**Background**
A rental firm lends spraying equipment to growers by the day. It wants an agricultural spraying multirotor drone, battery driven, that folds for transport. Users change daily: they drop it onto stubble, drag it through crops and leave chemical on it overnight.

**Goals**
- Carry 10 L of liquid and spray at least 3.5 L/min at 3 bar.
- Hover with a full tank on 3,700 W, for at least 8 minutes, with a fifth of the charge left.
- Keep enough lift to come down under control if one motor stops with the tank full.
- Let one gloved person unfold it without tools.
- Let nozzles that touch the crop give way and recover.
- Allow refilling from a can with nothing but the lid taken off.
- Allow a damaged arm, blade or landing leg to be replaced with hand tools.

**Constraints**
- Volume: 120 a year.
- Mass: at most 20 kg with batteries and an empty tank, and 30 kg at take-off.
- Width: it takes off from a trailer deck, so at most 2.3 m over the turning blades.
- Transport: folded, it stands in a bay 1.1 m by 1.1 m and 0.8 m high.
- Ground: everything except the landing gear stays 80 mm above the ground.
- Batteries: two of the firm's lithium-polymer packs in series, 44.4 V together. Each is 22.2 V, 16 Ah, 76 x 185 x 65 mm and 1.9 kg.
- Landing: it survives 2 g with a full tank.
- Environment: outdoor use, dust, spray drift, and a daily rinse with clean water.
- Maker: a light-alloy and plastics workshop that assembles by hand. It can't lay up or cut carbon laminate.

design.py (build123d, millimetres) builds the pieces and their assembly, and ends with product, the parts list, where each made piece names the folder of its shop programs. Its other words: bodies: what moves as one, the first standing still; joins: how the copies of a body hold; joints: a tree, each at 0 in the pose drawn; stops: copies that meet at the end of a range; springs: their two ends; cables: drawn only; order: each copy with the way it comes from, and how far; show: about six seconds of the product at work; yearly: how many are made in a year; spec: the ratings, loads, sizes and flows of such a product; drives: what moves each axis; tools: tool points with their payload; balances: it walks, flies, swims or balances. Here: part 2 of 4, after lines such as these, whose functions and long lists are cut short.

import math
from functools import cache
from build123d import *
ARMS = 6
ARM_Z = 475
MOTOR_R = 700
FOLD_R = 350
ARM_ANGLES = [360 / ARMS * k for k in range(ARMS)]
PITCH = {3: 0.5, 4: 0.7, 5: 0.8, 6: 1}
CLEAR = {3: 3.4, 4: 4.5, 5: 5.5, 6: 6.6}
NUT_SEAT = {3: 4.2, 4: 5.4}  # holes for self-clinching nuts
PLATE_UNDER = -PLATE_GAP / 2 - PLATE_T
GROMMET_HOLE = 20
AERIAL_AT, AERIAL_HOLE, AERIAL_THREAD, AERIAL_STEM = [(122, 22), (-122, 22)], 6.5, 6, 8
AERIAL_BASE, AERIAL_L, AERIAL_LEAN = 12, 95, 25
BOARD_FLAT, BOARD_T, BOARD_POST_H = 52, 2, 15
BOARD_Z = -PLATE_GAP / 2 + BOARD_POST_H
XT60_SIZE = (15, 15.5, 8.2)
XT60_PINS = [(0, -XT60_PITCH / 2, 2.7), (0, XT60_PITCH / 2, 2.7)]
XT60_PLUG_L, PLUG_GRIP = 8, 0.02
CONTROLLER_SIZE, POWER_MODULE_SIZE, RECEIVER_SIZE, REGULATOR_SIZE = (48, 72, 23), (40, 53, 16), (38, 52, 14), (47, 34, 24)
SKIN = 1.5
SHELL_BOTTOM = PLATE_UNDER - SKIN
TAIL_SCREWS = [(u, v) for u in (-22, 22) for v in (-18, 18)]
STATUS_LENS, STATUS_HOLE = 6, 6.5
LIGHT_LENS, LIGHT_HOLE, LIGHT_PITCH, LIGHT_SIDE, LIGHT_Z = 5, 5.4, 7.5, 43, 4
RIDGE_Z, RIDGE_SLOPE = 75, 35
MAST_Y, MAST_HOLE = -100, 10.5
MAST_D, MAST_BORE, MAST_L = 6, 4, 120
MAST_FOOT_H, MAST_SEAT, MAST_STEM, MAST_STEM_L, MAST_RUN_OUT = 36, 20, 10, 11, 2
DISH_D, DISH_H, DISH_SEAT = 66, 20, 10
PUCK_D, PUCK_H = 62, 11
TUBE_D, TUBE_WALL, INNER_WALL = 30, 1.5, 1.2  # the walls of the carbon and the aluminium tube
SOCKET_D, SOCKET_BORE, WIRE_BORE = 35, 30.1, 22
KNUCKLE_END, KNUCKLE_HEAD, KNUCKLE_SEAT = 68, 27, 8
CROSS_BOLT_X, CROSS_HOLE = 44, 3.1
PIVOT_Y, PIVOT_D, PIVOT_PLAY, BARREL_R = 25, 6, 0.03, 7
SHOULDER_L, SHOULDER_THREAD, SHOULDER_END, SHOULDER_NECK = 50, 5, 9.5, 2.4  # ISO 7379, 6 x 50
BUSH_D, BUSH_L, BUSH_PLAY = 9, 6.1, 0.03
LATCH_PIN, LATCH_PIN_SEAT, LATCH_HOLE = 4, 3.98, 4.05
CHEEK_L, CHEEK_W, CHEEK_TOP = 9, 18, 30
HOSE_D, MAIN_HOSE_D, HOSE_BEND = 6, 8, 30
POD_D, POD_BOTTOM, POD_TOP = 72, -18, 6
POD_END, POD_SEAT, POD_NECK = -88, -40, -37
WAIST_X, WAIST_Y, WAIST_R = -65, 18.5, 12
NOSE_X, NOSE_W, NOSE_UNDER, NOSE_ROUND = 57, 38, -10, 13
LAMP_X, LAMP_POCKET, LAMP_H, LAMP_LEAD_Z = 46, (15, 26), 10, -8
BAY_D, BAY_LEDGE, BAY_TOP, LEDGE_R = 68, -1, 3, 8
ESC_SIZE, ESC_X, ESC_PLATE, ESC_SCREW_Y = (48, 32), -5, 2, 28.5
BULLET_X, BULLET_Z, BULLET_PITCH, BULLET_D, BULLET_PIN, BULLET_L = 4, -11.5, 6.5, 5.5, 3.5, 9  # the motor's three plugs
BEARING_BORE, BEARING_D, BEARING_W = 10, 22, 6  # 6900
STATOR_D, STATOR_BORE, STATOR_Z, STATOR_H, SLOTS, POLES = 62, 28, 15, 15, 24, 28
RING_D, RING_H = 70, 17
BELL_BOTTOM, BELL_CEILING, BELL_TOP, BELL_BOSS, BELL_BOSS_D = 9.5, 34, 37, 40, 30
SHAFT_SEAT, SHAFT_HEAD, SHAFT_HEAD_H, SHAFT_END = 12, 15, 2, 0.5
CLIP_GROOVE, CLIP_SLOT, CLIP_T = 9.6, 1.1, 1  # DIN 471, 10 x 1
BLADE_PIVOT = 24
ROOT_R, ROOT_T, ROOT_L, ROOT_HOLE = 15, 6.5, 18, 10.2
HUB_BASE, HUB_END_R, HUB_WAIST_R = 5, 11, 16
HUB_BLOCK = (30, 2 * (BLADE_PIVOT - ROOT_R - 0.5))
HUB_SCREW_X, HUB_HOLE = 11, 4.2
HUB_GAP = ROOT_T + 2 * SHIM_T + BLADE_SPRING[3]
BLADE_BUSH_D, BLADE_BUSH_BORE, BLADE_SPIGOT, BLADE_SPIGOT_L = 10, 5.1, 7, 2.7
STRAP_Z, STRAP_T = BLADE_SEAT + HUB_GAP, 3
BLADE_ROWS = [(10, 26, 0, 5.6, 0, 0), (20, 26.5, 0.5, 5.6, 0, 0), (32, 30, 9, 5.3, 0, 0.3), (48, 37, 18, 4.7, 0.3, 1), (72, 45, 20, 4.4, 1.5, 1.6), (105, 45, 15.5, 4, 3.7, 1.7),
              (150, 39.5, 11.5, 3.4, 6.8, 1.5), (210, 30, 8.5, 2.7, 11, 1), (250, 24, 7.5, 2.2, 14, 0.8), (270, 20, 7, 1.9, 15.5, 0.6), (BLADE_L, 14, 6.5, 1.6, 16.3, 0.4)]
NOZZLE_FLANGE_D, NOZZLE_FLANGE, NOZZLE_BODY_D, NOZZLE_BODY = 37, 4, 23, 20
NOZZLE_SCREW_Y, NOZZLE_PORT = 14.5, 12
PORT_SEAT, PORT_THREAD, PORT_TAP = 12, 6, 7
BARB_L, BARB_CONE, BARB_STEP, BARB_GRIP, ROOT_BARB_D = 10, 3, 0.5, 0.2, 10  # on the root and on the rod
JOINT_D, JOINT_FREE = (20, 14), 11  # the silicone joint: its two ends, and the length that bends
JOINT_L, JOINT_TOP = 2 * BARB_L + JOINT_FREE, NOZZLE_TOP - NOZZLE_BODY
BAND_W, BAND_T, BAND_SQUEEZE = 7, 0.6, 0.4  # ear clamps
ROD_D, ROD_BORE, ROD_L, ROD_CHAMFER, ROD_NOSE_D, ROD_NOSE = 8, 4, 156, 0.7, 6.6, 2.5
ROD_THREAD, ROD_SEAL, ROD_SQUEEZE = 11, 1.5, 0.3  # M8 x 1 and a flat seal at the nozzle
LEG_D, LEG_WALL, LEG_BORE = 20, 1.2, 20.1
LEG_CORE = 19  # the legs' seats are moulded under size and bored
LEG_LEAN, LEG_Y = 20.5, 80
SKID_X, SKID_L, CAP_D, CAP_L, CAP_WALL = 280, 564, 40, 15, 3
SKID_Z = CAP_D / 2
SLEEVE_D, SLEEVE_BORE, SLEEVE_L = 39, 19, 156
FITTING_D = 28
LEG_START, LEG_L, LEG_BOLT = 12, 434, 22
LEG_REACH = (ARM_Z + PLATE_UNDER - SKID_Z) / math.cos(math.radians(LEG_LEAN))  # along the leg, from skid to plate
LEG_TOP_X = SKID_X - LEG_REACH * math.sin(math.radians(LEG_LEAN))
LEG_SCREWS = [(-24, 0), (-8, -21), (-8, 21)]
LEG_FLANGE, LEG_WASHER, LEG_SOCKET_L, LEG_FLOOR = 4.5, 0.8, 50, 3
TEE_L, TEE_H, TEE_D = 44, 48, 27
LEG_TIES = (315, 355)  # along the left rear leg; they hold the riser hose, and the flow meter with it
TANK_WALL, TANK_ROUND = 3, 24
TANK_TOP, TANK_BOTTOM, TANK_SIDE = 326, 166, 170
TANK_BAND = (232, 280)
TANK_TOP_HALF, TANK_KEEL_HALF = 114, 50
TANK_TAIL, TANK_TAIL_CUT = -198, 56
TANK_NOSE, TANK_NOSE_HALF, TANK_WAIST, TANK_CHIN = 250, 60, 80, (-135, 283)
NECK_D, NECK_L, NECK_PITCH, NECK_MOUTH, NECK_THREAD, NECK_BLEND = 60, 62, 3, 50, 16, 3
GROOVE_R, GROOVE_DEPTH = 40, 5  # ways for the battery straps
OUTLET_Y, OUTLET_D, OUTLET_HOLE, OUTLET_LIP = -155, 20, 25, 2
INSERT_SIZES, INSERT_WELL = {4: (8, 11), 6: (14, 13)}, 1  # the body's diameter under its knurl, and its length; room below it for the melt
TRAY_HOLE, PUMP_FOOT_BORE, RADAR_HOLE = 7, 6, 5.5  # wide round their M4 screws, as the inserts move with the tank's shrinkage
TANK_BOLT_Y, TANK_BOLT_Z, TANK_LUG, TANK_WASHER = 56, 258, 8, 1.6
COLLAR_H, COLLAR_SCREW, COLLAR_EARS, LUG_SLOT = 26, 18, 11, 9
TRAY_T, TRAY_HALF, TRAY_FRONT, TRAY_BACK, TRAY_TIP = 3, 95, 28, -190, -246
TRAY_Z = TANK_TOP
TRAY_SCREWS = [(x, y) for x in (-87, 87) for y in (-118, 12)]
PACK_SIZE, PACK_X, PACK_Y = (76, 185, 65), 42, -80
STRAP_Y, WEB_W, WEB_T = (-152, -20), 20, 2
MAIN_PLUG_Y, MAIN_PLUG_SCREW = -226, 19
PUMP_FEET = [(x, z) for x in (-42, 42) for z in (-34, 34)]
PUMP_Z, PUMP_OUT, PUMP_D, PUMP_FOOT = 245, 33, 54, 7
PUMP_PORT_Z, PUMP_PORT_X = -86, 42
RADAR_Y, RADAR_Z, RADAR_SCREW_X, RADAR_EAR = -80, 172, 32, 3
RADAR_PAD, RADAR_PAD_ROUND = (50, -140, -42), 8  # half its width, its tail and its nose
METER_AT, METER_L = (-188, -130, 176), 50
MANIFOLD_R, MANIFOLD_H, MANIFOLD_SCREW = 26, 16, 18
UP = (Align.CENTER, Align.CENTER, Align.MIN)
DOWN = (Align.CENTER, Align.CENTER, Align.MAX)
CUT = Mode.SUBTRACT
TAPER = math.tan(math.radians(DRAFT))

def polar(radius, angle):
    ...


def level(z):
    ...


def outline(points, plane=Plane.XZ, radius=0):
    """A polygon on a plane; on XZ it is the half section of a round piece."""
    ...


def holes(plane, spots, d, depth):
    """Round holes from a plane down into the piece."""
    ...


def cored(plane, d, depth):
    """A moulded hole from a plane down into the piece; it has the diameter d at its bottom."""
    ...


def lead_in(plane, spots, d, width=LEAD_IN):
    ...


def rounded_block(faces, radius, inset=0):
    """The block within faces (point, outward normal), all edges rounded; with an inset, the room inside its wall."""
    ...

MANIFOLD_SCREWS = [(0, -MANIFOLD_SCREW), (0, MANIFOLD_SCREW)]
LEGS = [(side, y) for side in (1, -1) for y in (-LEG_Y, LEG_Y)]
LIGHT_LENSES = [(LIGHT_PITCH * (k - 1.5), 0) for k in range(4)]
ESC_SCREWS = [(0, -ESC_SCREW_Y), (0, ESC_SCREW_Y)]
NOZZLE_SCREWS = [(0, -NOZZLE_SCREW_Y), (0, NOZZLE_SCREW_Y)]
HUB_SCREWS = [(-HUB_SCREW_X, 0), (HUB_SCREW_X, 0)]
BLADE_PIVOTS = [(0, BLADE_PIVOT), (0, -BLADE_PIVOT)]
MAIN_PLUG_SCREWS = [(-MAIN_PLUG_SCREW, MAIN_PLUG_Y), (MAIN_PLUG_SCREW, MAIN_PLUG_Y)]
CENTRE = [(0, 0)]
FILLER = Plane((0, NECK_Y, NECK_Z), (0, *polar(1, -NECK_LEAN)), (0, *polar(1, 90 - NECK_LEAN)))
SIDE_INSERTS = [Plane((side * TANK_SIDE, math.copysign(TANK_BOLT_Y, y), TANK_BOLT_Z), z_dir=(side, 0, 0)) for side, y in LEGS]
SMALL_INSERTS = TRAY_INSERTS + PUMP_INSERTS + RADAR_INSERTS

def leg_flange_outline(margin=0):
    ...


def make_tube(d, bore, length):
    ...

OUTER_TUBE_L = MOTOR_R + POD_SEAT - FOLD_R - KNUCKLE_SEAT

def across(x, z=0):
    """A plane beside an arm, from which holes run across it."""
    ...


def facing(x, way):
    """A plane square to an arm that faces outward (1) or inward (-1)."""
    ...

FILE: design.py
def hub_outline():
    """Round about the shaft and about each pivot, with tangents between."""
    lean = math.degrees(math.asin((HUB_WAIST_R - HUB_END_R) / BLADE_PIVOT))
    (x0, y0), (x1, y1) = polar(HUB_WAIST_R, lean), polar(HUB_END_R, lean)
    with BuildSketch() as sketch:
        with BuildLine():
            ThreePointArc((x0, -y0), (HUB_WAIST_R, 0), (x0, y0))
            Line((x0, y0), (x1, BLADE_PIVOT + y1))
            Line((x0, -y0), (x1, -BLADE_PIVOT - y1))
            ThreePointArc((x1, BLADE_PIVOT + y1), (0, BLADE_PIVOT + HUB_END_R), (-x1, BLADE_PIVOT + y1))
            ThreePointArc((x1, -BLADE_PIVOT - y1), (0, -BLADE_PIVOT - HUB_END_R), (-x1, -BLADE_PIVOT - y1))
            Line((-x0, y0), (-x1, BLADE_PIVOT + y1))
            Line((-x0, -y0), (-x1, -BLADE_PIVOT - y1))
            ThreePointArc((-x0, -y0), (-HUB_WAIST_R, 0), (-x0, y0))
        make_face()
    return sketch.sketch


def make_propeller_hub():
    """The block between the blades carries the strap, and stops the blades at both ends of their swing."""
    height = STRAP_Z - BELL_BOSS
    with BuildPart() as hub:
        extrude(hub_outline(), HUB_BASE, dir=(0, 0, 1))
        with BuildSketch(level(HUB_BASE)):
            Rectangle(*HUB_BLOCK)
            add(hub_outline(), mode=Mode.INTERSECT)
        extrude(amount=height - HUB_BASE)
        holes(level(height), CENTRE, SHAFT_HEAD, height)
        lead_in(Plane(Plane.XY.origin, z_dir=(0, 0, -1)), CENTRE, SHAFT_HEAD)
        holes(level(height), HUB_SCREWS, HUB_HOLE, height)
        holes(level(HUB_BASE), BLADE_PIVOTS, BLADE_SPIGOT, HUB_BASE)
    return hub.part


def make_hub_strap():
    with BuildPart() as strap:
        extrude(hub_outline(), STRAP_T, dir=(0, 0, 1))
        holes(level(STRAP_T), HUB_SCREWS, CLEAR[4], STRAP_T)
        holes(level(STRAP_T), BLADE_PIVOTS, BLADE_SPIGOT, STRAP_T)
    return strap.part


SPIGOT_R = (BLADE_SPIGOT - BUSH_PLAY) / 2
BLADE_BUSH_END = [(SPIGOT_R - 0.3, -BLADE_SPIGOT_L), (SPIGOT_R, 0.3 - BLADE_SPIGOT_L), (SPIGOT_R, 0), (BLADE_BUSH_D / 2, 0)]


def make_blade_bush():
    """The bolt clamps it between hub and strap, and the blade turns on it. Its spigots carry the blade's pull, 2.2 kN at full throttle, in double shear."""
    half = [(BLADE_BUSH_BORE / 2, -BLADE_SPIGOT_L), *BLADE_BUSH_END]
    with BuildPart() as bush:
        revolve(outline(half + [(r, HUB_GAP - z) for r, z in reversed(half)]), Axis.Z)
    return bush.part


def blade_point(row, u, hand, lift=0):
    """On the blade's middle surface, u from -1 at the trailing edge to 1 at the leading edge."""
    x, chord, pitch, thick, rise, camber = row
    ahead, up = polar(u * chord / 2, pitch)
    return x, hand * ahead, rise + up + camber * (1 - u * u) + lift * thick


def make_blade(hand):
    """Along +x from its pivot; hand 1 turns anticlockwise. The eye is sized for twice the pull at full throttle."""
    turns = [math.radians(90 + 22.5 * k) for k in range(16)]
    lifts = [math.copysign(abs(math.sin(t)) ** 0.8, math.sin(t)) * (0.48 + 0.17 * math.cos(t)) for t in turns]
    with BuildPart() as blade:
        sections = [Wire(Edge.make_spline([blade_point(row, math.cos(t), hand, lift) for t, lift in zip(turns, lifts)], periodic=True, parameters=list(range(17)))) for row in BLADE_ROWS]
        add(Solid.make_loft(sections))
        with BuildSketch():
            Circle(ROOT_R)
            Rectangle(ROOT_L, 2 * ROOT_R, align=(Align.MIN, Align.CENTER))
        extrude(amount=ROOT_T / 2, both=True)
        holes(level(ROOT_T / 2), CENTRE, ROOT_HOLE, ROOT_T)
    return blade.part


def make_blade_ccw():
    return make_blade(1)


def make_blade_cw():
    return make_blade(-1)


def barb(d, end, way):
    """From the end of a spigot: a cone, and behind it the neck onto which the clamp squeezes the silicone."""
    neck = d / 2 - BARB_STEP
    return [(neck - BARB_GRIP, end), (d / 2, end + way * BARB_CONE), (neck, end + way * BARB_CONE), (neck, end + way * BARB_L)]


NOZZLE_ROOT_L = NOZZLE_BODY + BARB_L
ROOT_BARB = barb(ROOT_BARB_D, -NOZZLE_ROOT_L, 1)
NOZZLE_PROFILE = [(NOZZLE_BODY_D / 2, -NOZZLE_BODY), (NOZZLE_BODY_D / 2, -NOZZLE_FLANGE), (NOZZLE_FLANGE_D / 2, -NOZZLE_FLANGE), (NOZZLE_FLANGE_D / 2, 0)]
NOZZLE_FACE = NOZZLE_BODY_D / 2 - 2


def make_nozzle_root():
    port, mouth = Plane((-NOZZLE_FACE, 0, -NOZZLE_PORT), z_dir=(-1, 0, 0)), Plane((0, 0, -NOZZLE_ROOT_L), z_dir=(0, 0, -1))
    with BuildPart() as root:
        revolve(outline([(0, -NOZZLE_ROOT_L), *ROOT_BARB, *NOZZLE_PROFILE, (0, 0)]), Axis.Z)
        holes(mouth, CENTRE, ROD_BORE, NOZZLE_ROOT_L - NOZZLE_PORT + 3)
        holes(port.offset(3), CENTRE, PORT_SEAT, 3)  # a flat seat for the fitting's sealing ring
        holes(port, CENTRE, PORT_THREAD, PORT_TAP)
        holes(port, CENTRE, PORT_THREAD - PITCH[PORT_THREAD], NOZZLE_FACE)
        holes(Plane.XY, NOZZLE_SCREWS, CLEAR[3], NOZZLE_FLANGE)
    return root.part


def make_nozzle_joint():
    """Silicone: it carries the liquid from root to rod, and lets the rod swing aside with about 4 N at the nozzle. Drawn as moulded."""
    upper, lower = JOINT_D
    with BuildPart() as joint:
        revolve(outline([(0, 0), (upper / 2, 0), (upper / 2, -BARB_L - 2), (lower / 2, BARB_L - JOINT_L), (lower / 2, -JOINT_L), (0, -JOINT_L)]), Axis.Z)
        holes(Plane.XY, CENTRE, ROD_BORE, JOINT_L)
        for mouth, d in ((Plane.XY, ROOT_BARB_D), (Plane((0, 0, -JOINT_L), z_dir=(0, 0, -1)), ROD_D)):
            holes(mouth, CENTRE, d - 2 * (BARB_STEP + BARB_GRIP), BARB_L)
            lead_in(mouth, CENTRE, d - 2 * (BARB_STEP + BARB_GRIP))
    return joint.part


ROD_BARB = barb(ROD_D, 0, -1)
ROD_END = [(ROD_NOSE_D / 2, -ROD_L), (ROD_NOSE_D / 2, ROD_NOSE - ROD_L), (ROD_D / 2, ROD_NOSE + ROD_CHAMFER - ROD_L)]


def make_nozzle_rod():
    """Its barb hangs in the joint, and its nose bears on a flat seal in the nozzle."""
    with BuildPart() as rod:
        revolve(outline([(ROD_BORE / 2, 0), *ROD_BARB, (ROD_D / 2, -BARB_L), *reversed(ROD_END), (ROD_BORE / 2, -ROD_L)]), Axis.Z)
    return rod.part


# ======== Landing gear and tank
def make_leg():
    with BuildPart() as leg:
        add(make_tube(LEG_D, LEG_D - 2 * LEG_WALL, LEG_L))
        for z in (LEG_BOLT, LEG_L - LEG_BOLT):
            holes(across(0, z), CENTRE, CLEAR[3], 2 * SOCKET_D)
    return leg.part


def make_skid():
    with BuildPart() as skid:
        with BuildSketch(Plane.XZ):
            Circle(LEG_D / 2)
            Circle(LEG_D / 2 - LEG_WALL, mode=CUT)
        extrude(amount=SKID_L / 2, both=True)
        holes(Plane.YZ.offset(LEG_D), [(-LEG_Y, 0), (LEG_Y, 0)], CLEAR[3], 2 * LEG_D)
    return skid.part


LEG_END = LEG_START + LEG_L - LEG_REACH  # along the leg, from the plate
LEG_AXIS = Plane(Rot(0, -LEG_LEAN, 0))
SOCKET_FACE, SOCKET_BOLT = Plane(Rot(0, LEG_LEAN, 0)), across(0, LEG_END - LEG_BOLT)
SOCKET_MOUTH = Plane((0, 0, -LEG_SOCKET_L), z_dir=(0, 0, -1))


def leg_socket_moulding():
    """The leg runs down z, and all of the socket draws along it; the flange leans to meet the plate."""
    mouth, depth = SOCKET_MOUTH, LEG_SOCKET_L + LEG_END
    tip = FITTING_D / 2 - (depth - LEG_BOLT) * TAPER
    with BuildPart() as socket:
        with Locations(mouth):
            Cone(tip + 60 * TAPER, tip, 60, align=DOWN)
        split(bisect_by=SOCKET_FACE, keep=Keep.BOTTOM)
        loft([SOCKET_FACE * leg_flange_outline(), Pos(0, 0, -LEG_FLANGE / SOCKET_FACE.z_dir.Z) * (SOCKET_FACE * leg_flange_outline(-0.1))], ruled=True)
        cored(mouth, LEG_CORE, depth)
        lead_in(mouth, CENTRE, LEG_BORE)
        cored(level(LEG_END + LEG_FLOOR + 20), LEG_BORE, 20)
    return socket.part


def make_leg_socket():
    with BuildPart() as socket:
        add(leg_socket_moulding())
        holes(SOCKET_MOUTH, CENTRE, LEG_BORE, LEG_SOCKET_L + LEG_END)
        holes(SOCKET_BOLT, CENTRE, CLEAR[3], 2 * SOCKET_D)
        holes(SOCKET_FACE, LEG_SCREWS, CLEAR[4], LEG_FLANGE)
    return socket.part


TEE_MOUTHS = [Plane((0, way * TEE_L / 2, 0), z_dir=(0, way, 0)) for way in (-1, 1)]


def skid_tee_moulding():
    with BuildPart() as tee:
        Cylinder(FITTING_D / 2, TEE_L, rotation=(90, 0, 0))
        Cylinder(TEE_D / 2, TEE_H, align=UP)
        cored(level(TEE_H), LEG_CORE, TEE_H - LEG_START / 2)
        lead_in(level(TEE_H), CENTRE, LEG_BORE)
        Cylinder(LEG_START, TEE_L, rotation=(90, 0, 0))  # the saddle on which the leg stands
        for mouth in TEE_MOUTHS:
            cored(mouth, LEG_BORE, TEE_L / 2)
            lead_in(mouth, CENTRE, LEG_BORE + TEE_L * TAPER)
    return tee.part


def make_skid_tee():
    with BuildPart() as tee:
        add(skid_tee_moulding())
        holes(level(TEE_H), CENTRE, LEG_BORE, TEE_H - LEG_START)
        holes(across(0, LEG_START + LEG_BOLT), CENTRE, CLEAR[3], 2 * SOCKET_D)
        holes(Plane.YZ.offset(FITTING_D / 2), CENTRE, CLEAR[3], FITTING_D)
    return tee.part


COLLAR_X = SKID_X - (TANK_BOLT_Z - SKID_Z) * math.tan(math.radians(LEG_LEAN))
LUG_X = TANK_SIDE - COLLAR_X


def make_tank_clamp(hand):
    """A slit collar on the leg, with an upright lug for the tank on the side of y that hand gives.
    It finds its place by the tank's bolt, whose slot takes up the moulding's scatter."""
    leg, reach = LEG_AXIS, LEG_Y - TANK_BOLT_Y
    with BuildPart() as clamp:
        with BuildSketch(leg):
            Circle(FITTING_D / 2)
            RectangleRounded(COLLAR_SCREW + 5, COLLAR_EARS, 2, align=(Align.MIN, Align.CENTER))
        extrude(amount=COLLAR_H / 2, both=True)
        with BuildSketch(Plane.YZ.offset(LUG_X)):
            with Locations((hand * reach / 2, 0)):
                SlotCenterToCenter(reach, 20)
        extrude(amount=TANK_LUG)
        with BuildSketch():  # web from lug to collar
            Polygon((LUG_X + 1, -hand * 7), (-4, -hand * 12), (-4, hand * 12), (LUG_X + 1, hand * 16.5), align=None)
        extrude(amount=7, both=True)
        with BuildSketch(leg):
            Circle(LEG_D / 2)
            Rectangle(30, 1.5, align=(Align.MIN, Align.CENTER))
        extrude(amount=COLLAR_H, both=True, mode=CUT)
        holes(Plane(leg.location * across(COLLAR_SCREW).location), CENTRE, CLEAR[3], 2 * SOCKET_D)
        with BuildSketch(Plane.YZ.offset(LUG_X)):
            with Locations((hand * reach, 0)):
                SlotOverall(LUG_SLOT, CLEAR[6])
        extrude(amount=TANK_LUG, mode=CUT)
    return clamp.part


def make_tank_clamp_left():
    return make_tank_clamp(1)


def make_tank_clamp_right():
    return make_tank_clamp(-1)


def make_skid_sleeve():
    return make_tube(SLEEVE_D, SLEEVE_BORE, SLEEVE_L)


def make_skid_cap():
    """A double cup: the inner wall grips the skid, and the outer one stands on the ground."""
    bore, out = LEG_D / 2 - 0.2, CAP_D / 2
    with BuildPart() as cap:
        revolve(outline([(0, CAP_WALL), (0, 0), (bore, 0), (bore, CAP_WALL - CAP_L), (bore + CAP_WALL, CAP_WALL - CAP_L), (bore + CAP_WALL + 0.3, 0), (out - CAP_WALL - 0.3, 0),
                         (out - CAP_WALL, CAP_WALL - CAP_L), (out, CAP_WALL - CAP_L), (out, CAP_WALL)]), Axis.Z)
        fillet(cap.faces().sort_by(Axis.Z)[-1].edges(), 3)
    return cap.part


def insert_pocket(d, inset):
    """The blind seat of an insert; with an inset, the closed boss that the wall forms round it."""
    body, length = INSERT_SIZES[d]
    with BuildPart() as pocket:
        Cylinder(body / 2 + inset, length + INSERT_WELL + inset, align=DOWN)
        fillet(pocket.faces().sort_by(Axis.Z)[0].edges(), 1 + inset)
    return pocket.part


@cache
def tank_form(inset):
    low, high = TANK_BAND
    half, tail, nose = RADAR_PAD
    faces = [((0, 0, TANK_TOP), (0, 0, 1)), ((0, 0, TANK_BOTTOM), (0, 0, -1)), ((0, TANK_TAIL, 0), (0, -1, 0)), ((0, TANK_NOSE, 0), (0, 1, 0)),
             ((0, TANK_CHIN[0], TANK_BOTTOM), (0, TANK_CHIN[1] - TANK_BOTTOM, TANK_CHIN[0] - TANK_NOSE))]
    pad = [((0, 0, RADAR_Z), (0, 0, -1)), ((0, 0, low), (0, 0, 1)), ((0, tail, 0), (0, -1, 0)), ((0, nose, 0), (0, 1, 0))]
    for s in (-1, 1):
        faces += [((s * TANK_SIDE, 0, 0), (s, 0, 0)),
                  ((s * TANK_SIDE, 0, high), (s * (TANK_TOP - high), 0, TANK_SIDE - TANK_TOP_HALF)),
                  ((s * TANK_SIDE, 0, low), (s * (low - TANK_BOTTOM), 0, TANK_KEEL_HALF - TANK_SIDE)),
                  ((s * TANK_SIDE, TANK_TAIL + TANK_TAIL_CUT, 0), (s, -1, 0)),
                  ((s * TANK_SIDE, TANK_WAIST, 0), (s * (TANK_NOSE - TANK_WAIST), TANK_SIDE - TANK_NOSE_HALF, 0))]
        pad += [((s * half, 0, 0), (s, 0, 0))]
    with BuildPart() as form:
        add(rounded_block(faces, TANK_ROUND, inset))
        add(rounded_block(pad, RADAR_PAD_ROUND, inset))  # a level seat for the radar
        with Locations(FILLER):
            with Locations((0, 0, -inset)):
                Cylinder(NECK_D / 2 - inset, NECK_L, align=DOWN)
        fillet(form.edges(Select.NEW), NECK_BLEND + inset)
        with Locations(*[(0, y, TANK_TOP + GROOVE_R - GROOVE_DEPTH) for y in STRAP_Y]):
            Cylinder(GROOVE_R + inset, 2 * TANK_SIDE, rotation=(0, 90, 0), mode=CUT)
        for planes, d in ((SIDE_INSERTS, 6), (SMALL_INSERTS, 4)):
            with Locations(*planes):
                add(insert_pocket(d, inset), mode=CUT)
    return form.part


def make_tank():
    """Every insert lies flush in a flat face, and the wall closes over it: only the mouth and the outlet pierce the tank."""
    with BuildPart() as tank:
        add(tank_form(0))
        add(tank_form(TANK_WALL), mode=CUT)
        holes(FILLER, CENTRE, NECK_MOUTH, 2 * TANK_WALL)
        holes(level(TANK_BOTTOM + 2 * TANK_WALL), [(0, OUTLET_Y)], OUTLET_HOLE, 2 * TANK_WALL)
    return tank.part


WEB_X = PACK_X + PACK_SIZE[0] / 2


def make_battery_plate():
    """It lies on the tank's roof, whose grooves let the straps through."""
    half = [(22, TRAY_TIP), (34, TRAY_TIP + 32), (TRAY_HALF, TRAY_BACK), (TRAY_HALF, TRAY_FRONT)]
    with BuildPart() as plate:
        extrude(outline(half + [(-x, y) for x, y in reversed(half)], Plane.XY, 10), TRAY_T)
        with BuildSketch():
            with Locations(*[(side * (WEB_X + 1), y) for side in (-1, 1) for y in STRAP_Y]):  # for the straps
                SlotCenterToCenter(WEB_W, 6, rotation=90)
            with Locations(*[(side * PACK_X, sum(STRAP_Y) / 2) for side in (-1, 1)]):  # air under the packs
                RectangleRounded(56, 96, 8)
            with Locations((0, MAIN_PLUG_Y)):  # for the socket's leads
                SlotOverall(24, 9)
        extrude(amount=TRAY_T, mode=CUT)
        holes(level(TRAY_T), TRAY_SCREWS, TRAY_HOLE, TRAY_T)
        holes(level(TRAY_T), MAIN_PLUG_SCREWS, CLEAR[3], TRAY_T)
    return plate.part


# ======== Bought: fasteners
KEY = {3: 2.5, 4: 3, 5: 4, 6: 5}
CAP_HEAD = {3: 5.5, 4: 7, 5: 8.5, 6: 10}
BUTTON_HEAD = {3: 5.7, 4: 7.6, 5: 9.5, 6: 10.5}
ACROSS_FLATS = {3: 5.5, 4: 7, 5: 8, 6: 10, 10: 16}


def hexagon(flats, z=0):
    with BuildSketch(level(z)) as sketch:
        RegularPolygon(flats / 2, 6, major_radius=False)
    return sketch.sketch


def shank(d, length):
    return [(0, -length), (0.38 * d, -length), (d / 2, 0.12 * d - length), (d / 2, 0)]


def make_cap_screw(d, length):
    head = CAP_HEAD[d] / 2
    with BuildPart() as screw:
        revolve(outline([*shank(d, length), (head, 0), (head, 0.9 * d), (head - 0.1 * d, d), (0, d)]), Axis.Z)
        extrude(hexagon(KEY[d], d), -0.55 * d, mode=CUT)
    return screw.part


def make_button_screw(d, length):
    head, high = BUTTON_HEAD[d] / 2, 0.55 * d
    with BuildPart() as screw:
        revolve(outline([*shank(d, length), (head, 0), (head, 0.15 * high), (0.75 * head, 0.7 * high), (0.45 * head, high), (0, high)]), Axis.Z)
        extrude(hexagon(0.62 * d, high), -0.6 * high, mode=CUT)
    return screw.part


def make_shoulder_screw():
    """ISO 7379: the ground shoulder (f9) runs through both ears and both lugs, and the thread begins under the fork."""
    shoulder, neck, head, high = (PIVOT_D - PIVOT_PLAY) / 2, 1.93, 5, 4.5
    thread_end = [(r, z - SHOULDER_L - SHOULDER_NECK) for r, z in shank(SHOULDER_THREAD, SHOULDER_END - SHOULDER_NECK)]
    with BuildPart() as screw:
        revolve(outline([*thread_end, (neck, -SHOULDER_L - SHOULDER_NECK), (neck, -SHOULDER_L), (shoulder - 0.2, -SHOULDER_L), (shoulder, 0.2 - SHOULDER_L), (shoulder, 0),
                         (head, 0), (head, high - 0.4), (head - 0.4, high), (0, high)]), Axis.Z)
        extrude(hexagon(3, high), -2.4, mode=CUT)
    return screw.part


def make_wave_washer(outside, inside, sheet, high):
    """Three waves, drawn at their working height."""
    wave = (high - sheet) / 2
    rims = [Edge.make_spline([(*polar(d / 2, a), wave + wave * math.cos(math.radians(3 * a))) for a in range(0, 360, 10)], periodic=True) for d in (inside, outside)]
    with BuildPart() as washer:
        extrude(Face.make_surface_from_curves(*rims), sheet, dir=(0, 0, 1))
    return washer.part


def make_ear_clamp(d):
    """Drawn pinched, on a silicone end of the diameter d."""
    bore = d - 2 * BAND_SQUEEZE
    with BuildPart() as clamp:
        with BuildSketch():
            Circle(bore / 2 + BAND_T)
            with Locations((bore / 2 + 1.5, 0)):
                RectangleRounded(3.6, 6, 1.2)
                RectangleRounded(3.6 - 2 * BAND_T, 6 - 2 * BAND_T, 0.6, mode=CUT)
            Circle(bore / 2, mode=CUT)
        extrude(amount=BAND_W)
    return clamp.part


def make_tapping_screw(length):
    with BuildPart() as screw:
        revolve(outline([(0, -length), (0.3, -length), (1.45, 2.3 - length), (1.45, 0), (2.75, 0), (2.75, 1.4), (1.8, 2.4), (0, 2.4)]), Axis.Z)
        with Locations((0, 0, 2.4), Location((0, 0, 2.4), 90)):
            Box(3, 0.7, 1.3, align=DOWN, mode=CUT)
    return screw.part


def make_post(d, length):
    """A hexagon with a thread through it: a standoff, or a plain nut."""
    with BuildPart() as post:
        extrude(hexagon(ACROSS_FLATS[d]), length)
        holes(level(length), CENTRE, d, length)
    return post.part


def make_lock_nut(d):
    hexagonal, high = {3: (2.4, 4), 5: (4.7, 6.2)}[d]
    with BuildPart() as nut:
        extrude(hexagon(ACROSS_FLATS[d]), hexagonal)
        with Locations((0, 0, hexagonal)):
            Cone(0.47 * ACROSS_FLATS[d], 0.4 * ACROSS_FLATS[d], high - hexagonal, align=UP)
        holes(level(high), CENTRE, d, high)
    return nut.part


def make_clinch_nut(d):
    body, high = {3: (6.3, 1.5), 4: (7.9, 2)}[d]
    with BuildPart() as nut:
        Cylinder(body / 2, high, align=UP)
        Cylinder(NUT_SEAT[d] / 2, 0.9, align=DOWN)
        holes(level(high), CENTRE, d, high + 1)
    return nut.part


def make_tank_insert(d):
    """Pressed hot into its closed boss, which melts into the knurl; an M6 bears 1 MPa on the plastic at full thrust."""
    body, length = INSERT_SIZES[d]
    with BuildPart() as insert:
        Cylinder(body / 2, length, align=DOWN)
        holes(Plane.XY, CENTRE, d, length)
    return insert.part


def make_latch_pin():
    with BuildPart() as pin:
        Cylinder(LATCH_PIN / 2, CHEEK_W, align=UP)
        chamfer(pin.edges().filter_by(GeomType.CIRCLE), 0.4)
    return pin.part


def make_circlip():
    inner, lug = CLIP_GROOVE / 2, 3.3
    with BuildPart() as ring:
        with BuildSketch():
            with Locations((0, 0.36)):
                Circle(inner + 1.45)
            with Locations((0, -0.6 * inner)):
                Rectangle(8.4, inner + lug, align=(Align.CENTER, Align.MAX))
            Circle(inner + lug, mode=Mode.INTERSECT)
            Circle(inner, mode=CUT)
            Rectangle(2.4, inner + 2 * lug, align=(Align.CENTER, Align.MAX), mode=CUT)
            with Locations((-2.7, -6), (2.7, -6)):
                Circle(0.75, mode=CUT)
        extrude(amount=CLIP_T)
    return ring.part


def make_grommet(*leads):
    """Blind; its skin is pierced for each lead and grips it."""
    with BuildPart() as grommet:
        with Locations((0, 0, -1), (0, 0, SKIN + 1)):
            Cylinder(GROMMET_HOLE / 2 + 2, 2)
        fillet(grommet.edges().filter_by(GeomType.CIRCLE), 0.8)
        Cylinder(GROMMET_HOLE / 2, SKIN, align=UP)
        holes(level(SKIN + 2), CENTRE, 15, SKIN + 3)
        for spots, d in leads:
            holes(Plane.XY, spots, d, 2)
    return grommet.part


def make_cable_tie(tail, d=TUBE_D, hose_d=HOSE_D):
    """Drawn round a tube and the hose under it. With a tail, its head hangs below; cut flush, it lies on top."""
    thick, hose_z = 1.2, -(d + hose_d) / 2 - 0.1
    with BuildPart() as tie:
        with BuildSketch(Plane.YZ):
            for grow, mode in ((thick, Mode.ADD), (0, CUT)):
                big, small = d / 2 + grow, hose_d / 2 + 0.1 + grow
                lean = -math.degrees(math.asin((big - small) / -hose_z))
                (x0, z0), (x1, z1) = polar(big, lean), polar(small, lean)
                with BuildLine():
                    ThreePointArc((x0, z0), (0, big), (-x0, z0))
                    Line((-x0, z0), (-x1, hose_z + z1))
                    ThreePointArc((-x1, hose_z + z1), (0, hose_z - small), (x1, hose_z + z1))
                    Line((x1, hose_z + z1), (x0, z0))
                make_face(mode=mode)
        extrude(amount=2.4, both=True)
        head = hose_z - hose_d / 2 - 3.5 if tail else d / 2 + 3.3
        with Locations((0, 0, head)):
            Box(7.5, 8, 5.6)
            if tail:
                Box(4.8, thick, tail, align=DOWN)
    return tie.part


# ======== Bought: carbon tubes
def make_mast_tube():
    return make_tube(MAST_D, MAST_BORE, MAST_L)


def make_outer_tube():
    with BuildPart() as tube:
        with BuildSketch(Plane.YZ):
            Circle(TUBE_D / 2)
            Circle(TUBE_D / 2 - TUBE_WALL, mode=CUT)
        extrude(amount=OUTER_TUBE_L)
        holes(across(CROSS_BOLT_X - KNUCKLE_SEAT), CENTRE, CROSS_HOLE, 2 * SOCKET_D)
        holes(level(TUBE_D), [(OUTER_TUBE_L - POD_SEAT + WAIST_X, 0)], CROSS_HOLE, 2 * TUBE_D)
    return tube.part


# ======== Bought: motor parts
TOOTH_W, YOKE_R, SHOE_R = 2.6, 18, STATOR_D / 2 - 1.5
COIL_OVER = 3

def make_stator_core():
    with BuildPart() as core:
        with BuildSketch():
            Circle(STATOR_D / 2)
            Circle(SHOE_R, mode=CUT)
            with PolarLocations(STATOR_D / 2, SLOTS, 180 / SLOTS):
                Rectangle(5, 1.8, mode=CUT)
            with PolarLocations((YOKE_R + SHOE_R) / 2, SLOTS):
                Rectangle(SHOE_R - YOKE_R + 1, TOOTH_W)
            Circle(YOKE_R)
            Circle(STATOR_BORE / 2, mode=CUT)
        extrude(amount=STATOR_H)
    return core.part


def make_stator_winding():
    inner, outer = YOKE_R + 1.5, SHOE_R - 0.8
    with BuildPart() as winding:
        with PolarLocations((inner + outer) / 2, SLOTS):
            with Locations((0, 0, STATOR_H / 2)):
                Box(outer - inner, 4.9, STATOR_H + 2 * COIL_OVER - 1)
                Box(outer - inner, TOOTH_W, STATOR_H, mode=CUT)
        with BuildSketch(level(-COIL_OVER)):  # the coils' links, where the three phase wires end
            Circle(inner + 3.5)
            Circle(YOKE_R - 1, mode=CUT)
        extrude(amount=1.5)
    return winding.part


def make_magnet_ring():
    magnet = STATOR_D / 2 + 0.4
    with BuildPart() as ring:
        with BuildSketch():
            Circle(RING_D / 2)
            Circle(magnet + 2.1, mode=CUT)
            with PolarLocations(magnet, POLES):
                Rectangle(2.4, 5.6, align=(Align.MIN, Align.CENTER))
        extrude(amount=RING_H)
    return ring.part


def make_bearing_inner():
    return make_tube(13.8, BEARING_BORE, BEARING_W)


def make_bearing_outer():
    """With its balls and shields."""
    race, shield = BEARING_D / 2 - 1.6, 0.3
    with BuildPart() as ring:
        revolve(outline([(7, shield), (race, shield), (race, 0), (BEARING_D / 2, 0), (BEARING_D / 2, BEARING_W), (race, BEARING_W), (race, BEARING_W - shield), (7, BEARING_W - shield)]), Axis.Z)
    return ring.part


ESC_UNDER = BAY_LEDGE - ESC_PLATE
ESC_WIRE_X, ESC_END = ESC_X - ESC_SIZE[0] / 2, ESC_X + ESC_SIZE[0] / 2
BULLETS = [(BULLET_X, BULLET_PITCH * k) for k in (0, 1, -1)]


def make_speed_controller():
    """Heat plate, six transistors, board, capacitors, terminals, and three sockets for the motor's plugs, which a finger reaches once the cover is off."""
    board = ESC_UNDER - 2.6
    with BuildPart() as controller:
        with BuildSketch(level(ESC_UNDER)):
            with Locations((ESC_X, 0)):
                RectangleRounded(*ESC_SIZE, 3)
            RectangleRounded(16, 2 * ESC_SCREW_Y + 7, 4)
        extrude(amount=ESC_PLATE)
        with Locations((ESC_X, 0, ESC_UNDER)):
            with GridLocations(13, 15, 3, 2):
                Box(10, 11, 1, align=DOWN)
        with BuildSketch(level(board)):
            with Locations((ESC_X, 0)):
                RectangleRounded(*ESC_SIZE, 3)
        extrude(amount=1.6)
        with Locations((-20, 0, board - 3.8), (-11.5, 0, board - 3.8)):
            Cylinder(4, 22, rotation=(90, 0, 0))
        with Locations((ESC_WIRE_X + 2, 0, ESC_UNDER)):
            Box(4, 12, 7, align=DOWN)
        with Locations((BULLET_X - 5, 0, board)):
            Box(10, 3 * BULLET_PITCH, board - BULLET_Z + BULLET_PITCH / 2, align=DOWN)
        holes(facing(BULLET_X, 1), [(y, BULLET_Z) for x, y in BULLETS], BULLET_PIN, 6)
        holes(level(BAY_LEDGE), ESC_SCREWS, 3.2, ESC_PLATE)
    return controller.part


def make_phase_plug():
    """A sleeved bullet plug, which passes the phase bush; the order of the three sets the rotor's hand."""
    with BuildPart() as plug:
        Cylinder(BULLET_D / 2, BULLET_L, align=UP)
        Cylinder((BULLET_PIN + PLUG_GRIP) / 2, 5, align=DOWN)
    return plug.part


def make_pod_lamp():
    with BuildPart() as lamp:
        with BuildSketch(level(NOSE_UNDER)):
            RectangleRounded(NOSE_X, NOSE_W, NOSE_ROUND, align=(Align.MIN, Align.CENTER))
        extrude(amount=-LAMP_H)
        fillet(lamp.faces().sort_by(Axis.Z)[0].edges(), 4)
        holes(Plane.XY, CENTRE, POD_D + 5, 30)
        with BuildSketch(level(NOSE_UNDER)):
            with Locations((LAMP_X, 0)):
                RectangleRounded(LAMP_POCKET[0] - 0.4, LAMP_POCKET[1] - 0.4, 4.5)
        extrude(amount=8)
    return lamp.part


# ======== Bought: electrics
def make_module(size, sockets):
    """A cased unit with rows of keyed sockets in its two ends"""
    with BuildPart() as module:
        Box(*size, align=UP)
        fillet(module.edges().filter_by(Axis.Z), 4)
        chamfer(module.faces().sort_by(Axis.Z)[-1].edges(), 1.5)
        with Locations((0, -size[1] / 2, size[2] / 2), (0, size[1] / 2, size[2] / 2)):
            with GridLocations((size[0] - 10) / sockets, 0, sockets, 1):
                Box((size[0] - 10) / sockets - 1.5, 1.5, 5, mode=CUT)
    return module.part


def make_aerial():
    """It hangs under the hub, clear of the plates and in the pilot's sight"""
    with BuildPart() as aerial:
        Cylinder(AERIAL_THREAD / 2, AERIAL_STEM, align=UP)
        Cylinder(5, AERIAL_BASE, align=DOWN)
        with Locations(Location((0, 0, -AERIAL_BASE), (0, -AERIAL_LEAN, 0))):
            Sphere(4.5)
            Cone(2.5, 3.5, AERIAL_L, align=DOWN)
    return aerial.part


def make_pump_regulator():
    with BuildPart() as regulator:
        add(make_module(REGULATOR_SIZE, 2))
        with Locations((0, 0, REGULATOR_SIZE[2])):
            with GridLocations(5, 0, 8, 1):
                Box(2.5, REGULATOR_SIZE[1], 5, align=DOWN, mode=CUT)
    return regulator.part


def make_satellite_antenna():
    with BuildPart() as puck:
        Cylinder(PUCK_D / 2, PUCK_H, align=UP)
        fillet(puck.faces().sort_by(Axis.Z)[-1].edges(), 7)
    return puck.part


STATUS_BOX, LIGHT_BOX = (51, 44, 6), (29, 10, 5)


def make_status_lamp():
    with BuildPart() as lamp:
        Box(*STATUS_BOX, align=DOWN)
        fillet(lamp.edges().filter_by(Axis.Z), 3)
        Cylinder(STATUS_LENS / 2, SKIN + 2, align=UP)
        fillet(lamp.faces().sort_by(Axis.Z)[-1].edges(), 2)
        holes(Plane.XY, TAIL_SCREWS, 3, STATUS_BOX[2])
    return lamp.part


def make_light_bar():
    with BuildPart() as bar:
        Box(*LIGHT_BOX, align=DOWN)
        with Locations(*LIGHT_LENSES):
            Cylinder(LIGHT_LENS / 2, SKIN + 2, align=UP)
        fillet(bar.edges().group_by(Axis.Z)[-1], 2)
    return bar.part


XT60_MOUTH = (6, 12.5, 5.6)
XT60_FRONT = XT60_SIZE[0] + 2
XT60_Z = XT60_SIZE[2] / 2


def keyed(width, height, plane):
    """The section of an XT plug: two corners are cut, so that it goes in one way only."""
    w, h = width / 2, height / 2
    return outline([(-w, -h), (w - 2, -h), (w, 2 - h), (w, h - 2), (w - 2, h), (-w, h)], plane)


def make_arm_socket():
    """XT60PW, with its contacts at x = 0 and its mouth toward +x."""
    with BuildPart() as socket:
        with Locations((2 + XT60_SIZE[0] / 2, 0)):
            Box(*XT60_SIZE, align=UP)
        with Locations(*[(x, y, -BOARD_T - 1) for x, y, d in XT60_PINS]):
            Cylinder(1.25, BOARD_T + 1 + XT60_Z, align=UP)
            with Locations((0.5, 0, BOARD_T + 1 + XT60_Z)):
                Box(4, 2.8, 2.8)
        extrude(keyed(*XT60_MOUTH[1:], Plane((XT60_FRONT, 0, XT60_Z), (0, 1, 0), (1, 0, 0))), -XT60_MOUTH[0], mode=CUT)
    return socket.part


def make_arm_plug():
    with BuildPart() as plug:
        extrude(keyed(*XT60_SIZE[1:], Plane.YZ), XT60_PLUG_L)
        extrude(keyed(XT60_MOUTH[1] + PLUG_GRIP, XT60_MOUTH[2] + PLUG_GRIP, Plane.YZ), -XT60_MOUTH[0])
    return plug.part


def make_upright_socket(size, pins):
    with BuildPart() as socket:
        extrude(keyed(*size[:2], Plane.XY), size[2])
        extrude(keyed(size[0] - 2, size[1] - 1.1, level(size[2])), -5, mode=CUT)
        if pins:
            with GridLocations(pins, 0, 2, 1):
                Cylinder(0.8, BOARD_T + 1, align=DOWN)
    return socket.part


def make_upright_plug(size):
    with BuildPart() as plug:
        extrude(keyed(*size[:2], Plane.XY), size[2])
        extrude(keyed(size[0] - 2 + PLUG_GRIP, size[1] - 1.1 + PLUG_GRIP, Plane.XY), -5)
    return plug.part


QS8_SIZE, QS8_PITCH = (26, 13, 16), 13
PACK_SOCKET = Plane((0, -PACK_SIZE[1] / 2, 16), (1, 0, 0), (0, -1, 0))


def make_main_socket():
    with BuildPart() as socket:
        add(make_upright_socket(QS8_SIZE, 0))
        with BuildSketch():
            SlotCenterToCenter(2 * MAIN_PLUG_SCREW, 9)
        extrude(amount=3)
        holes(level(3), [(x, 0) for x, y in MAIN_PLUG_SCREWS], 3.2, 3)
    return socket.part


def make_battery():
    with BuildPart() as pack:
        Box(*PACK_SIZE, align=UP)
        fillet(pack.edges(), 6)
        extrude(keyed(QS8_SIZE[0] - 2, QS8_SIZE[1] - 1.1, PACK_SOCKET), -5, mode=CUT)
    return pack.part


def make_battery_strap():
    top, bottom = TRAY_T + PACK_SIZE[2], 0
    with BuildPart() as strap:
        with BuildSketch(Plane.XZ):
            for grow, mode in ((WEB_T, Mode.ADD), (0, CUT)):
                with BuildSketch(mode=mode) as loop:
                    with Locations((0, (top + bottom) / 2)):
                        Rectangle(2 * (WEB_X + grow), top - bottom + 2 * grow)
                    fillet(loop.vertices().group_by(Axis.Y)[-1], 6 + grow)
                    fillet(loop.vertices().group_by(Axis.Y)[0], 1 + grow)
        extrude(amount=WEB_W / 2, both=True)
        with Locations((0, 0, top + WEB_T)):  # buckle
            Box(16, WEB_W + 6, 3, align=UP)
    return strap.part


RADAR_SIZE = (52, 56, 16)


def make_height_radar():
    """Looks along +z"""
    with BuildPart() as radar:
        Box(*RADAR_SIZE, align=UP)
        fillet(radar.edges().filter_by(Axis.Z), 7)
        fillet(radar.faces().sort_by(Axis.Z)[-1].edges(), 3)
        with BuildSketch():
            SlotCenterToCenter(2 * RADAR_SCREW_X, 14)
        extrude(amount=RADAR_EAR)
        holes(level(RADAR_EAR), [(-RADAR_SCREW_X, 0), (RADAR_SCREW_X, 0)], RADAR_HOLE, RADAR_EAR)  # the ears are drilled out to this size before fitting
    return radar.part


# ======== Bought: the liquid's way
PUSH_DEPTH, MAIN_BORE, BRANCH_BORE = 10, 5.5, 4
PUMP_TOP, PUMP_FLANGE, PUMP_HEAD, PUMP_SWITCH, PUMP_END = 47, -40, -68, -96, -108
PUMP_CAP, PUMP_FACE_SCREWS = 12, [(x, z) for x in (-11, 11) for z in (-74, -90)]
PUMP_SHAFT, PUMP_LEAD_Z = 5, -58


def push_socket(plane, d, length):
    """A boss with a collar that takes a hose, from a plane outward."""
    with Locations(plane):
        Cylinder(d / 2 + 2.5, length - 2, align=UP)
        Cylinder(d / 2 + 1.5, length, align=UP)
    holes(plane.offset(length), CENTRE, d, PUSH_DEPTH)


def make_pump():
    """Its feet stand on y = 0: motor on top, then cam housing, valve head and pressure switch."""
    axis = (0, -PUMP_OUT)
    with BuildPart() as pump:
        with Locations((*axis, PUMP_FLANGE)):
            Cylinder(PUMP_D / 2, PUMP_TOP - PUMP_FLANGE, align=UP)
        fillet(pump.faces().sort_by(Axis.Z)[-1].edges(), 4)
        for top, bottom, size in ((PUMP_FLANGE, PUMP_HEAD, (60, 58, 14)), (PUMP_HEAD, PUMP_SWITCH, (52, 52, 12)), (PUMP_SWITCH, PUMP_END, (34, 36, 6))):
            with BuildSketch(level(top)):
                with Locations(axis):
                    RectangleRounded(*size)
            extrude(amount=bottom - top)
        with Locations(*[(x, y - PUMP_OUT, PUMP_HEAD + 12) for x in (-23, 23) for y in (-22, 22)]):  # the head's screw bosses
            Cylinder(5, 30, align=DOWN)
            with Locations((0, 0, -30)):  # their screws' heads
                Cylinder(3.5, 2.5, align=DOWN)
        with Locations(*[Plane((x, -PUMP_OUT - 26, z), z_dir=(0, -1, 0)) for x, z in PUMP_FACE_SCREWS]):
            Cylinder(2.8, 2, align=UP)
        with Locations((*axis, PUMP_TOP - PUMP_CAP)):  # the seam of the motor's end cap
            Torus(PUMP_D / 2, 0.5, mode=CUT)
        with BuildSketch(Plane.XZ.offset(PUMP_FOOT - 3)):  # base plate
            RectangleRounded(PUMP_D, 2 * PUMP_FEET[-1][1] + 14, 3)
            with GridLocations(0, 2 * PUMP_FEET[-1][1], 1, 2):
                Rectangle(2 * PUMP_FEET[-1][0], 13)
        extrude(amount=2.5)
        with BuildSketch(Plane.XZ):  # rubber feet
            with Locations(*PUMP_FEET):
                Circle(9.5)
        extrude(amount=PUMP_FOOT)
        holes(Plane.XZ.offset(PUMP_FOOT), PUMP_FEET, PUMP_FOOT_BORE, PUMP_FOOT)  # the pump is ordered with feet of this bore
        for side in (-1, 1):
            push_socket(Plane((side * 20, -PUMP_OUT, PUMP_PORT_Z), z_dir=(side, 0, 0)), MAIN_HOSE_D, PUMP_PORT_X - 20)
        # Inside: the armature's room, the shaft's bushes, the cam's room, and the pumping chamber between the ports.
        for top, bottom, d in ((PUMP_TOP - 8, PUMP_FLANGE + 6, 38), (PUMP_TOP - 2, PUMP_FLANGE - 8, PUMP_SHAFT + 0.06), (PUMP_FLANGE - 8, PUMP_HEAD, 44), (PUMP_HEAD - 3, PUMP_PORT_Z - 5, 32)):
            holes(level(top), [axis], d, top - bottom)
        holes(Plane.YZ.offset(PUMP_PORT_X), [(-PUMP_OUT, PUMP_PORT_Z)], MAIN_BORE, 2 * PUMP_PORT_X)
        holes(Plane.XZ.offset(PUMP_OUT), [(0, PUMP_LEAD_Z)], 4, PUMP_OUT)  # breather
    return pump.part


def make_pump_rotor():
    """Armature, commutator, shaft and wobble cam"""
    shaft, top, bottom = PUMP_SHAFT / 2, PUMP_TOP - 2.2, PUMP_FLANGE - 8.2
    with BuildPart() as rotor:
        revolve(outline([(0, top), (shaft, top), (shaft, 36), (7, 36), (7, 24), (14, 22), (18.4, 16), (18.4, -22), (14, -30), (shaft, -30), (shaft, bottom), (9, bottom), (9, bottom - 9), (0, bottom - 9)]), Axis.Z)
        with Locations(Location((0, 0, bottom - 11), (6, 0, 0))):
            Cylinder(18, 7)
    return rotor.part


OUTLET_DROP, OUTLET_REACH = 18, 24


def make_outlet_bush():
    """Its 3 mm wall is squeezed to 2.5 between the elbow and the tank"""
    bore, out, top = OUTLET_D / 2 - 0.2, OUTLET_HOLE / 2 + 0.3, TANK_WALL + 1.5
    with BuildPart() as bush:
        revolve(outline([(bore, -OUTLET_LIP), (16, -OUTLET_LIP), (16, 0), (out, 0), (out, top - 1), (out - 1, top), (bore, top)]), Axis.Z)
    return bush.part


def make_tank_outlet():
    """An elbow with a strainer"""
    with BuildPart() as outlet:
        with Locations((0, 0, -OUTLET_LIP)):
            Cylinder(OUTLET_D / 2, 24, align=UP)
            Cylinder(15, 3, align=DOWN)
            Cylinder(8, OUTLET_DROP + 6, align=DOWN)
        push_socket(Plane((0, 0, -OUTLET_DROP), z_dir=(1, 0, 0)), MAIN_HOSE_D, OUTLET_REACH)
        holes(level(20), CENTRE, 10, 20 + OUTLET_DROP + 4)
        holes(Plane.YZ.offset(OUTLET_REACH), [(0, -OUTLET_DROP)], MAIN_BORE, OUTLET_REACH)
        with Locations((0, 0, TANK_WALL + 2)):
            with PolarLocations(7, 8):
                Box(8, 2, 14, align=UP, mode=CUT)
    return outlet.part


def make_flow_meter():
    with BuildPart() as meter:
        Cylinder(13, 18, rotation=(90, 0, 0))
        fillet(meter.edges().filter_by(GeomType.CIRCLE), 3)
        for way in (-1, 1):
            push_socket(Plane(Plane.XY.origin, z_dir=(0, 0, way)), MAIN_HOSE_D, METER_L / 2)
        holes(level(METER_L / 2), CENTRE, MAIN_BORE, METER_L)
    return meter.part


MANIFOLD_INLET, MANIFOLD_DROP, MANIFOLD_REACH = 225, MANIFOLD_H + 8, MANIFOLD_R + 10


def make_manifold():
    """Six branches toward the arms, fed by an elbow underneath"""
    inlet = Plane((0, 0, -MANIFOLD_DROP), z_dir=(*polar(1, MANIFOLD_INLET), 0))
    branches = [Plane((0, 0, -MANIFOLD_H / 2), z_dir=(*polar(1, a), 0)) for a in ARM_ANGLES]
    with BuildPart() as manifold:
        Cylinder(MANIFOLD_R, MANIFOLD_H, align=DOWN)
        Cylinder(8, MANIFOLD_DROP + 7.5, align=DOWN)
        push_socket(inlet, MAIN_HOSE_D, OUTLET_REACH)
        for branch in branches:
            push_socket(branch.offset(MANIFOLD_R - 5), HOSE_D, MANIFOLD_REACH - MANIFOLD_R + 5)
            holes(branch.offset(MANIFOLD_REACH), CENTRE, BRANCH_BORE, MANIFOLD_REACH - 4)
        holes(level(-4), CENTRE, 11, MANIFOLD_DROP)
        holes(inlet.offset(OUTLET_REACH), CENTRE, MAIN_BORE, OUTLET_REACH)
        holes(Plane.XY, MANIFOLD_SCREWS, CLEAR[3], MANIFOLD_H)
    return manifold.part


def make_hose(path):
    """An 8 mm hose; its ends lie in push-in sockets."""
    with BuildPart() as hose:
        with BuildSketch(Plane(path @ 0, z_dir=path % 0)):
            Circle(MAIN_HOSE_D / 2)
            Circle(MAIN_BORE / 2, mode=CUT)
        sweep(path=path)
    return hose.part


def pump_port(side, x):
    return side * x, TANK_TAIL - PUMP_OUT, PUMP_Z + PUMP_PORT_Z


def make_suction_hose():
    turn, z = PUMP_PORT_X + HOSE_BEND + 8, TANK_BOTTOM - OUTLET_DROP
    with BuildLine() as path:
        FilletPolyline((OUTLET_REACH - PUSH_DEPTH, OUTLET_Y, z), (turn, OUTLET_Y, z), pump_port(1, turn), pump_port(1, PUMP_PORT_X - PUSH_DEPTH), radius=HOSE_BEND)
    return make_hose(path.wire())


def make_delivery_hose():
    mouth = Vector(METER_AT) - (0, 0, METER_L / 2)
    with BuildLine() as path:
        FilletPolyline(pump_port(-1, PUMP_PORT_X - PUSH_DEPTH), pump_port(-1, PUMP_PORT_X + 1.5 * HOSE_BEND), mouth - (0, 0, 1.6 * HOSE_BEND), mouth + (0, 0, PUSH_DEPTH), radius=HOSE_BEND)
    return make_hose(path.wire())


def make_riser_hose():
    up, inward = Vector(0, 0, 1), Vector(*polar(-1, MANIFOLD_INLET), 0)
    start, end = Vector(METER_AT) + up * METER_L / 2, Vector(0, 0, ARM_Z + SHELL_BOTTOM - MANIFOLD_DROP) - inward * OUTLET_REACH
    low, high = ((tie * Pos(beyond, 0, -(LEG_D + MAIN_HOSE_D) / 2 - 0.1)).position for tie, beyond in zip(LEG_TIE_AT, (-3, 3)))
    with BuildLine() as path:
        Line(start - up * PUSH_DEPTH, start + up * 3)
        Spline(start + up * 3, low, tangents=(up, high - low))
        Line(low, high)
        Spline(high, (-128, -97, 394), (-84, -82, 416), end - inward * 3, tangents=(high - low, inward))
        Line(end - inward * 3, end + inward * PUSH_DEPTH)
    return make_hose(path.wire())


FITTING_L = 18


def make_hose_fitting():
    with BuildPart() as fitting:
        Cylinder(PORT_THREAD / 2, 6, align=DOWN)
        extrude(hexagon(10), 5)
        push_socket(level(5), HOSE_D, FITTING_L - 5)
        holes(level(FITTING_L), CENTRE, 3, FITTING_L + 6)
    return fitting.part


NOZZLE_TIP, BRIDGE_SIZE = -20, (28, 38)
ORIFICE_D, ORIFICE_LAND, ORIFICE_FEED = 1, 0.5, 3  # a sharp-edged orifice


def make_nozzle():
    """A bridge nozzle: filter and anti-drip valve in the body, and an anvil on which the jet breaks up."""
    middle = NOZZLE_TIP + 5 - BRIDGE_SIZE[1] / 2
    anvil = middle - BRIDGE_SIZE[1] / 2 + 3
    with BuildPart() as nozzle:
        revolve(outline([(0, ROD_THREAD), (6, ROD_THREAD), (6, 0), (7.5, -1), (7.5, -12), (5, -14), (5, NOZZLE_TIP + 2), (2.5, NOZZLE_TIP), (0, NOZZLE_TIP)]), Axis.Z)
        with BuildSketch(Plane.XZ):
            with Locations((0, middle)):
                RectangleRounded(*BRIDGE_SIZE, 10)
                RectangleRounded(BRIDGE_SIZE[0] - 8, BRIDGE_SIZE[1] - 8, 6, mode=CUT)
        extrude(amount=3, both=True)
        revolve(outline([(0, anvil), (2.5, anvil), (2.5, anvil + 3), (4.5, anvil + 4), (0, anvil + 7)]), Axis.Z)
        holes(level(ROD_THREAD), CENTRE, ROD_D, ROD_THREAD - ROD_NOSE)
        holes(level(ROD_THREAD), CENTRE, ROD_D - 1, ROD_THREAD)  # the seal's seat
        holes(Plane.XY, CENTRE, ROD_BORE, 12)
        holes(Plane.XY, CENTRE, ORIFICE_FEED, -NOZZLE_TIP - ORIFICE_LAND)
        holes(Plane.XY, CENTRE, ORIFICE_D, -NOZZLE_TIP)
    return nozzle.part


FILLER_THREAD = 13


def make_filler_cap():
    """Its liner's face lies on z = 0; ribbed, with a breather on top"""
    with BuildPart() as cap:
        with Locations((0, 0, -FILLER_THREAD)):
            Cylinder(NECK_D / 2 + 3.5, FILLER_THREAD + 5, align=UP)
        fillet(cap.faces().sort_by(Axis.Z)[-1].edges(), 2)
        with Locations((0, 0, -FILLER_THREAD)):
            with PolarLocations(NECK_D / 2 + 3.5, 18):
                Cylinder(2, FILLER_THREAD + 2, align=UP)
        Cylinder(7, 10, align=UP)
        holes(Plane.XY, CENTRE, NECK_D, FILLER_THREAD)
    return cap.part

# ======== Where the pieces sit
FLIP, ALONG_X, ALONG_Y = Rot(180, 0, 0), Rot(0, 90, 0), Rot(-90, 0, 0)
HUB = Pos(0, 0, ARM_Z)
ARM_AT = [HUB * Rot(0, 0, angle) for angle in ARM_ANGLES]
FOLD_AT = [arm * Pos(FOLD_R, 0) for arm in ARM_AT]
POD_AT = [arm * Pos(MOTOR_R, 0) for arm in ARM_AT]
HANDS = [2 * (k % 2) - 1 for k in range(ARMS)]  # 1 turns anticlockwise
SKID_AT = [Location((side * SKID_X, 0, SKID_Z), 90 - 90 * side) * Rot(0, -LEG_LEAN, 0) for side in (1, -1)]
LEG_AT = [Pos(0, y) * SKID_AT[side < 0] for side, y in LEGS]
SOCKET_AT = [Location((side * LEG_TOP_X, y, ARM_Z + PLATE_UNDER), 90 - 90 * side) for side, y in LEGS]
COLLAR_AT = [Location((side * COLLAR_X, y, TANK_BOLT_Z), 90 - 90 * side) for side, y in LEGS]
SKID_ENDS = [Pos(side * SKID_X, end * SKID_L / 2, SKID_Z) * Rot(-90 * end, 0, 0) for end in (-1, 1) for side in (1, -1)]
BOARD_TOP = BOARD_Z + BOARD_T
MAST_AT = HUB * Pos(0, MAST_Y, RIDGE_Z)
DISH_Z = MAST_FOOT_H - MAST_SEAT + MAST_L - DISH_SEAT
TRAY_TOP = TRAY_Z + TRAY_T
PACK_AT = [Pos(side * PACK_X, PACK_Y, TRAY_TOP) for side in (-1, 1)]
PUMP_AT = Pos(0, TANK_TAIL, PUMP_Z)
FOLD_SPOTS = (-CROSS_BOLT_X, CROSS_BOLT_X)
AERIALS = [HUB * Location((x, y, SHELL_BOTTOM), 180 * (x < 0)) for x, y in AERIAL_AT]
LEG_TIE_AT = [LEG_AT[2] * Plane((0, 0, along), (0, 0, 1), (0, -1, 0)).location for along in LEG_TIES]
JOINT_BANDS = (JOINT_TOP - BAND_W, JOINT_TOP - JOINT_L)
# Bolts with lock nuts in the landing gear: where the bolt crosses its tube, and the width that it passes.
GEAR_BOLTS = [*[(leg * Pos(0, 0, LEG_START + LEG_L - LEG_BOLT) * Rot(90, 0, 0), FITTING_D) for leg in LEG_AT],
              *[(leg * Pos(0, 0, LEG_START + LEG_BOLT) * Rot(90, 0, 0), TEE_D) for leg in LEG_AT],
              *[(leg * ALONG_X, FITTING_D) for leg in LEG_AT]]
COLLAR_BOLTS = [collar * Rot(0, -LEG_LEAN, 0) * Pos(COLLAR_SCREW, 0) * Rot(90, 0, 0) for collar in COLLAR_AT]


def on(places, spots, z=0, turn=Location()):
    """Every spot at a height, on every place."""
    return [place * Pos(*spot, z) * turn for place in places for spot in spots]


def point(place, x=0, y=0, z=0):
    return [round(v, 3) for v in (place * Pos(x, y, z)).position]


def heading(place, x, y, z):
    return [round(v, 5) for v in (place * Pos(x, y, z)).position - place.position]


def copies(name, count, group=0):
    """The names of a piece's copies, which are numbered group by group."""
    return [f"{name}-{group * count + n + 1}" for n in range(count)]


# ======== Pieces
def made(name, material, finish, **more):
    return {name: {"folder": name.lower().replace(" ", "_"), "material": material, "finish": finish, **more}}


def bought(what, material, finish, grams, **more):
    return {"bought": what, "material": material, "finish": finish, "grams": grams, **more}


def standard(what, finish="stainless steel"):
    return {"bought": what, "finish": finish}


def thread(male, d, start, end, pitch=None):
    return {"male": male, "d": d, "pitch": pitch or PITCH[d], "from": list(start), "to": list(end)}


def standoff(d, length, grams):
    return bought(f"hexagon standoff M{d} x {length}, female-female, aluminium", "aluminium", "#b02020 anodised", grams, threads=[thread(False, d, (0, 0, 0), (0, 0, length))])


def tank_insert(d, grams):
    body, length = INSERT_SIZES[d]
    return bought(f"heat-set insert M{d} for soft plastics, coarse knurl, {body} x {length}, stainless", "stainless steel 304", "stainless steel", grams, threads=[thread(False, d, (0, 0, 0), (0, 0, -length))])


ALLOY, BLACK, BLACK_PLASTIC, DARK_STEEL = "aluminium 6061-T6", "#26282a anodised", "black plastic", "blackened stainless steel"
MOTOR = "frameless brushless outrunner motor 6215, 180 KV, 24 slots, 28 poles, 50.4 V, 1000 W for good and 2500 W for 10 s"
PUMP = "diaphragm pump with motor, 12 V 45 W, 5 l/min, 8 bar, pressure switch"
PIECES = {
    **made("Lower plate", ALLOY, BLACK), **made("Upper plate", ALLOY, BLACK), **made("Arm seat", ALLOY, BLACK),
    **made("Wall block", "PA12", BLACK_PLASTIC), **made("Avionics deck", "phenolic laminate", BLACK_PLASTIC), **made("Distribution board", "FR4", "green"),
    **made("Hub shell", "ASA", BLACK_PLASTIC), **made("Canopy", "ASA", "#4db8f0 paint"), **made("Arm seal", "rubber EPDM", "black rubber"),
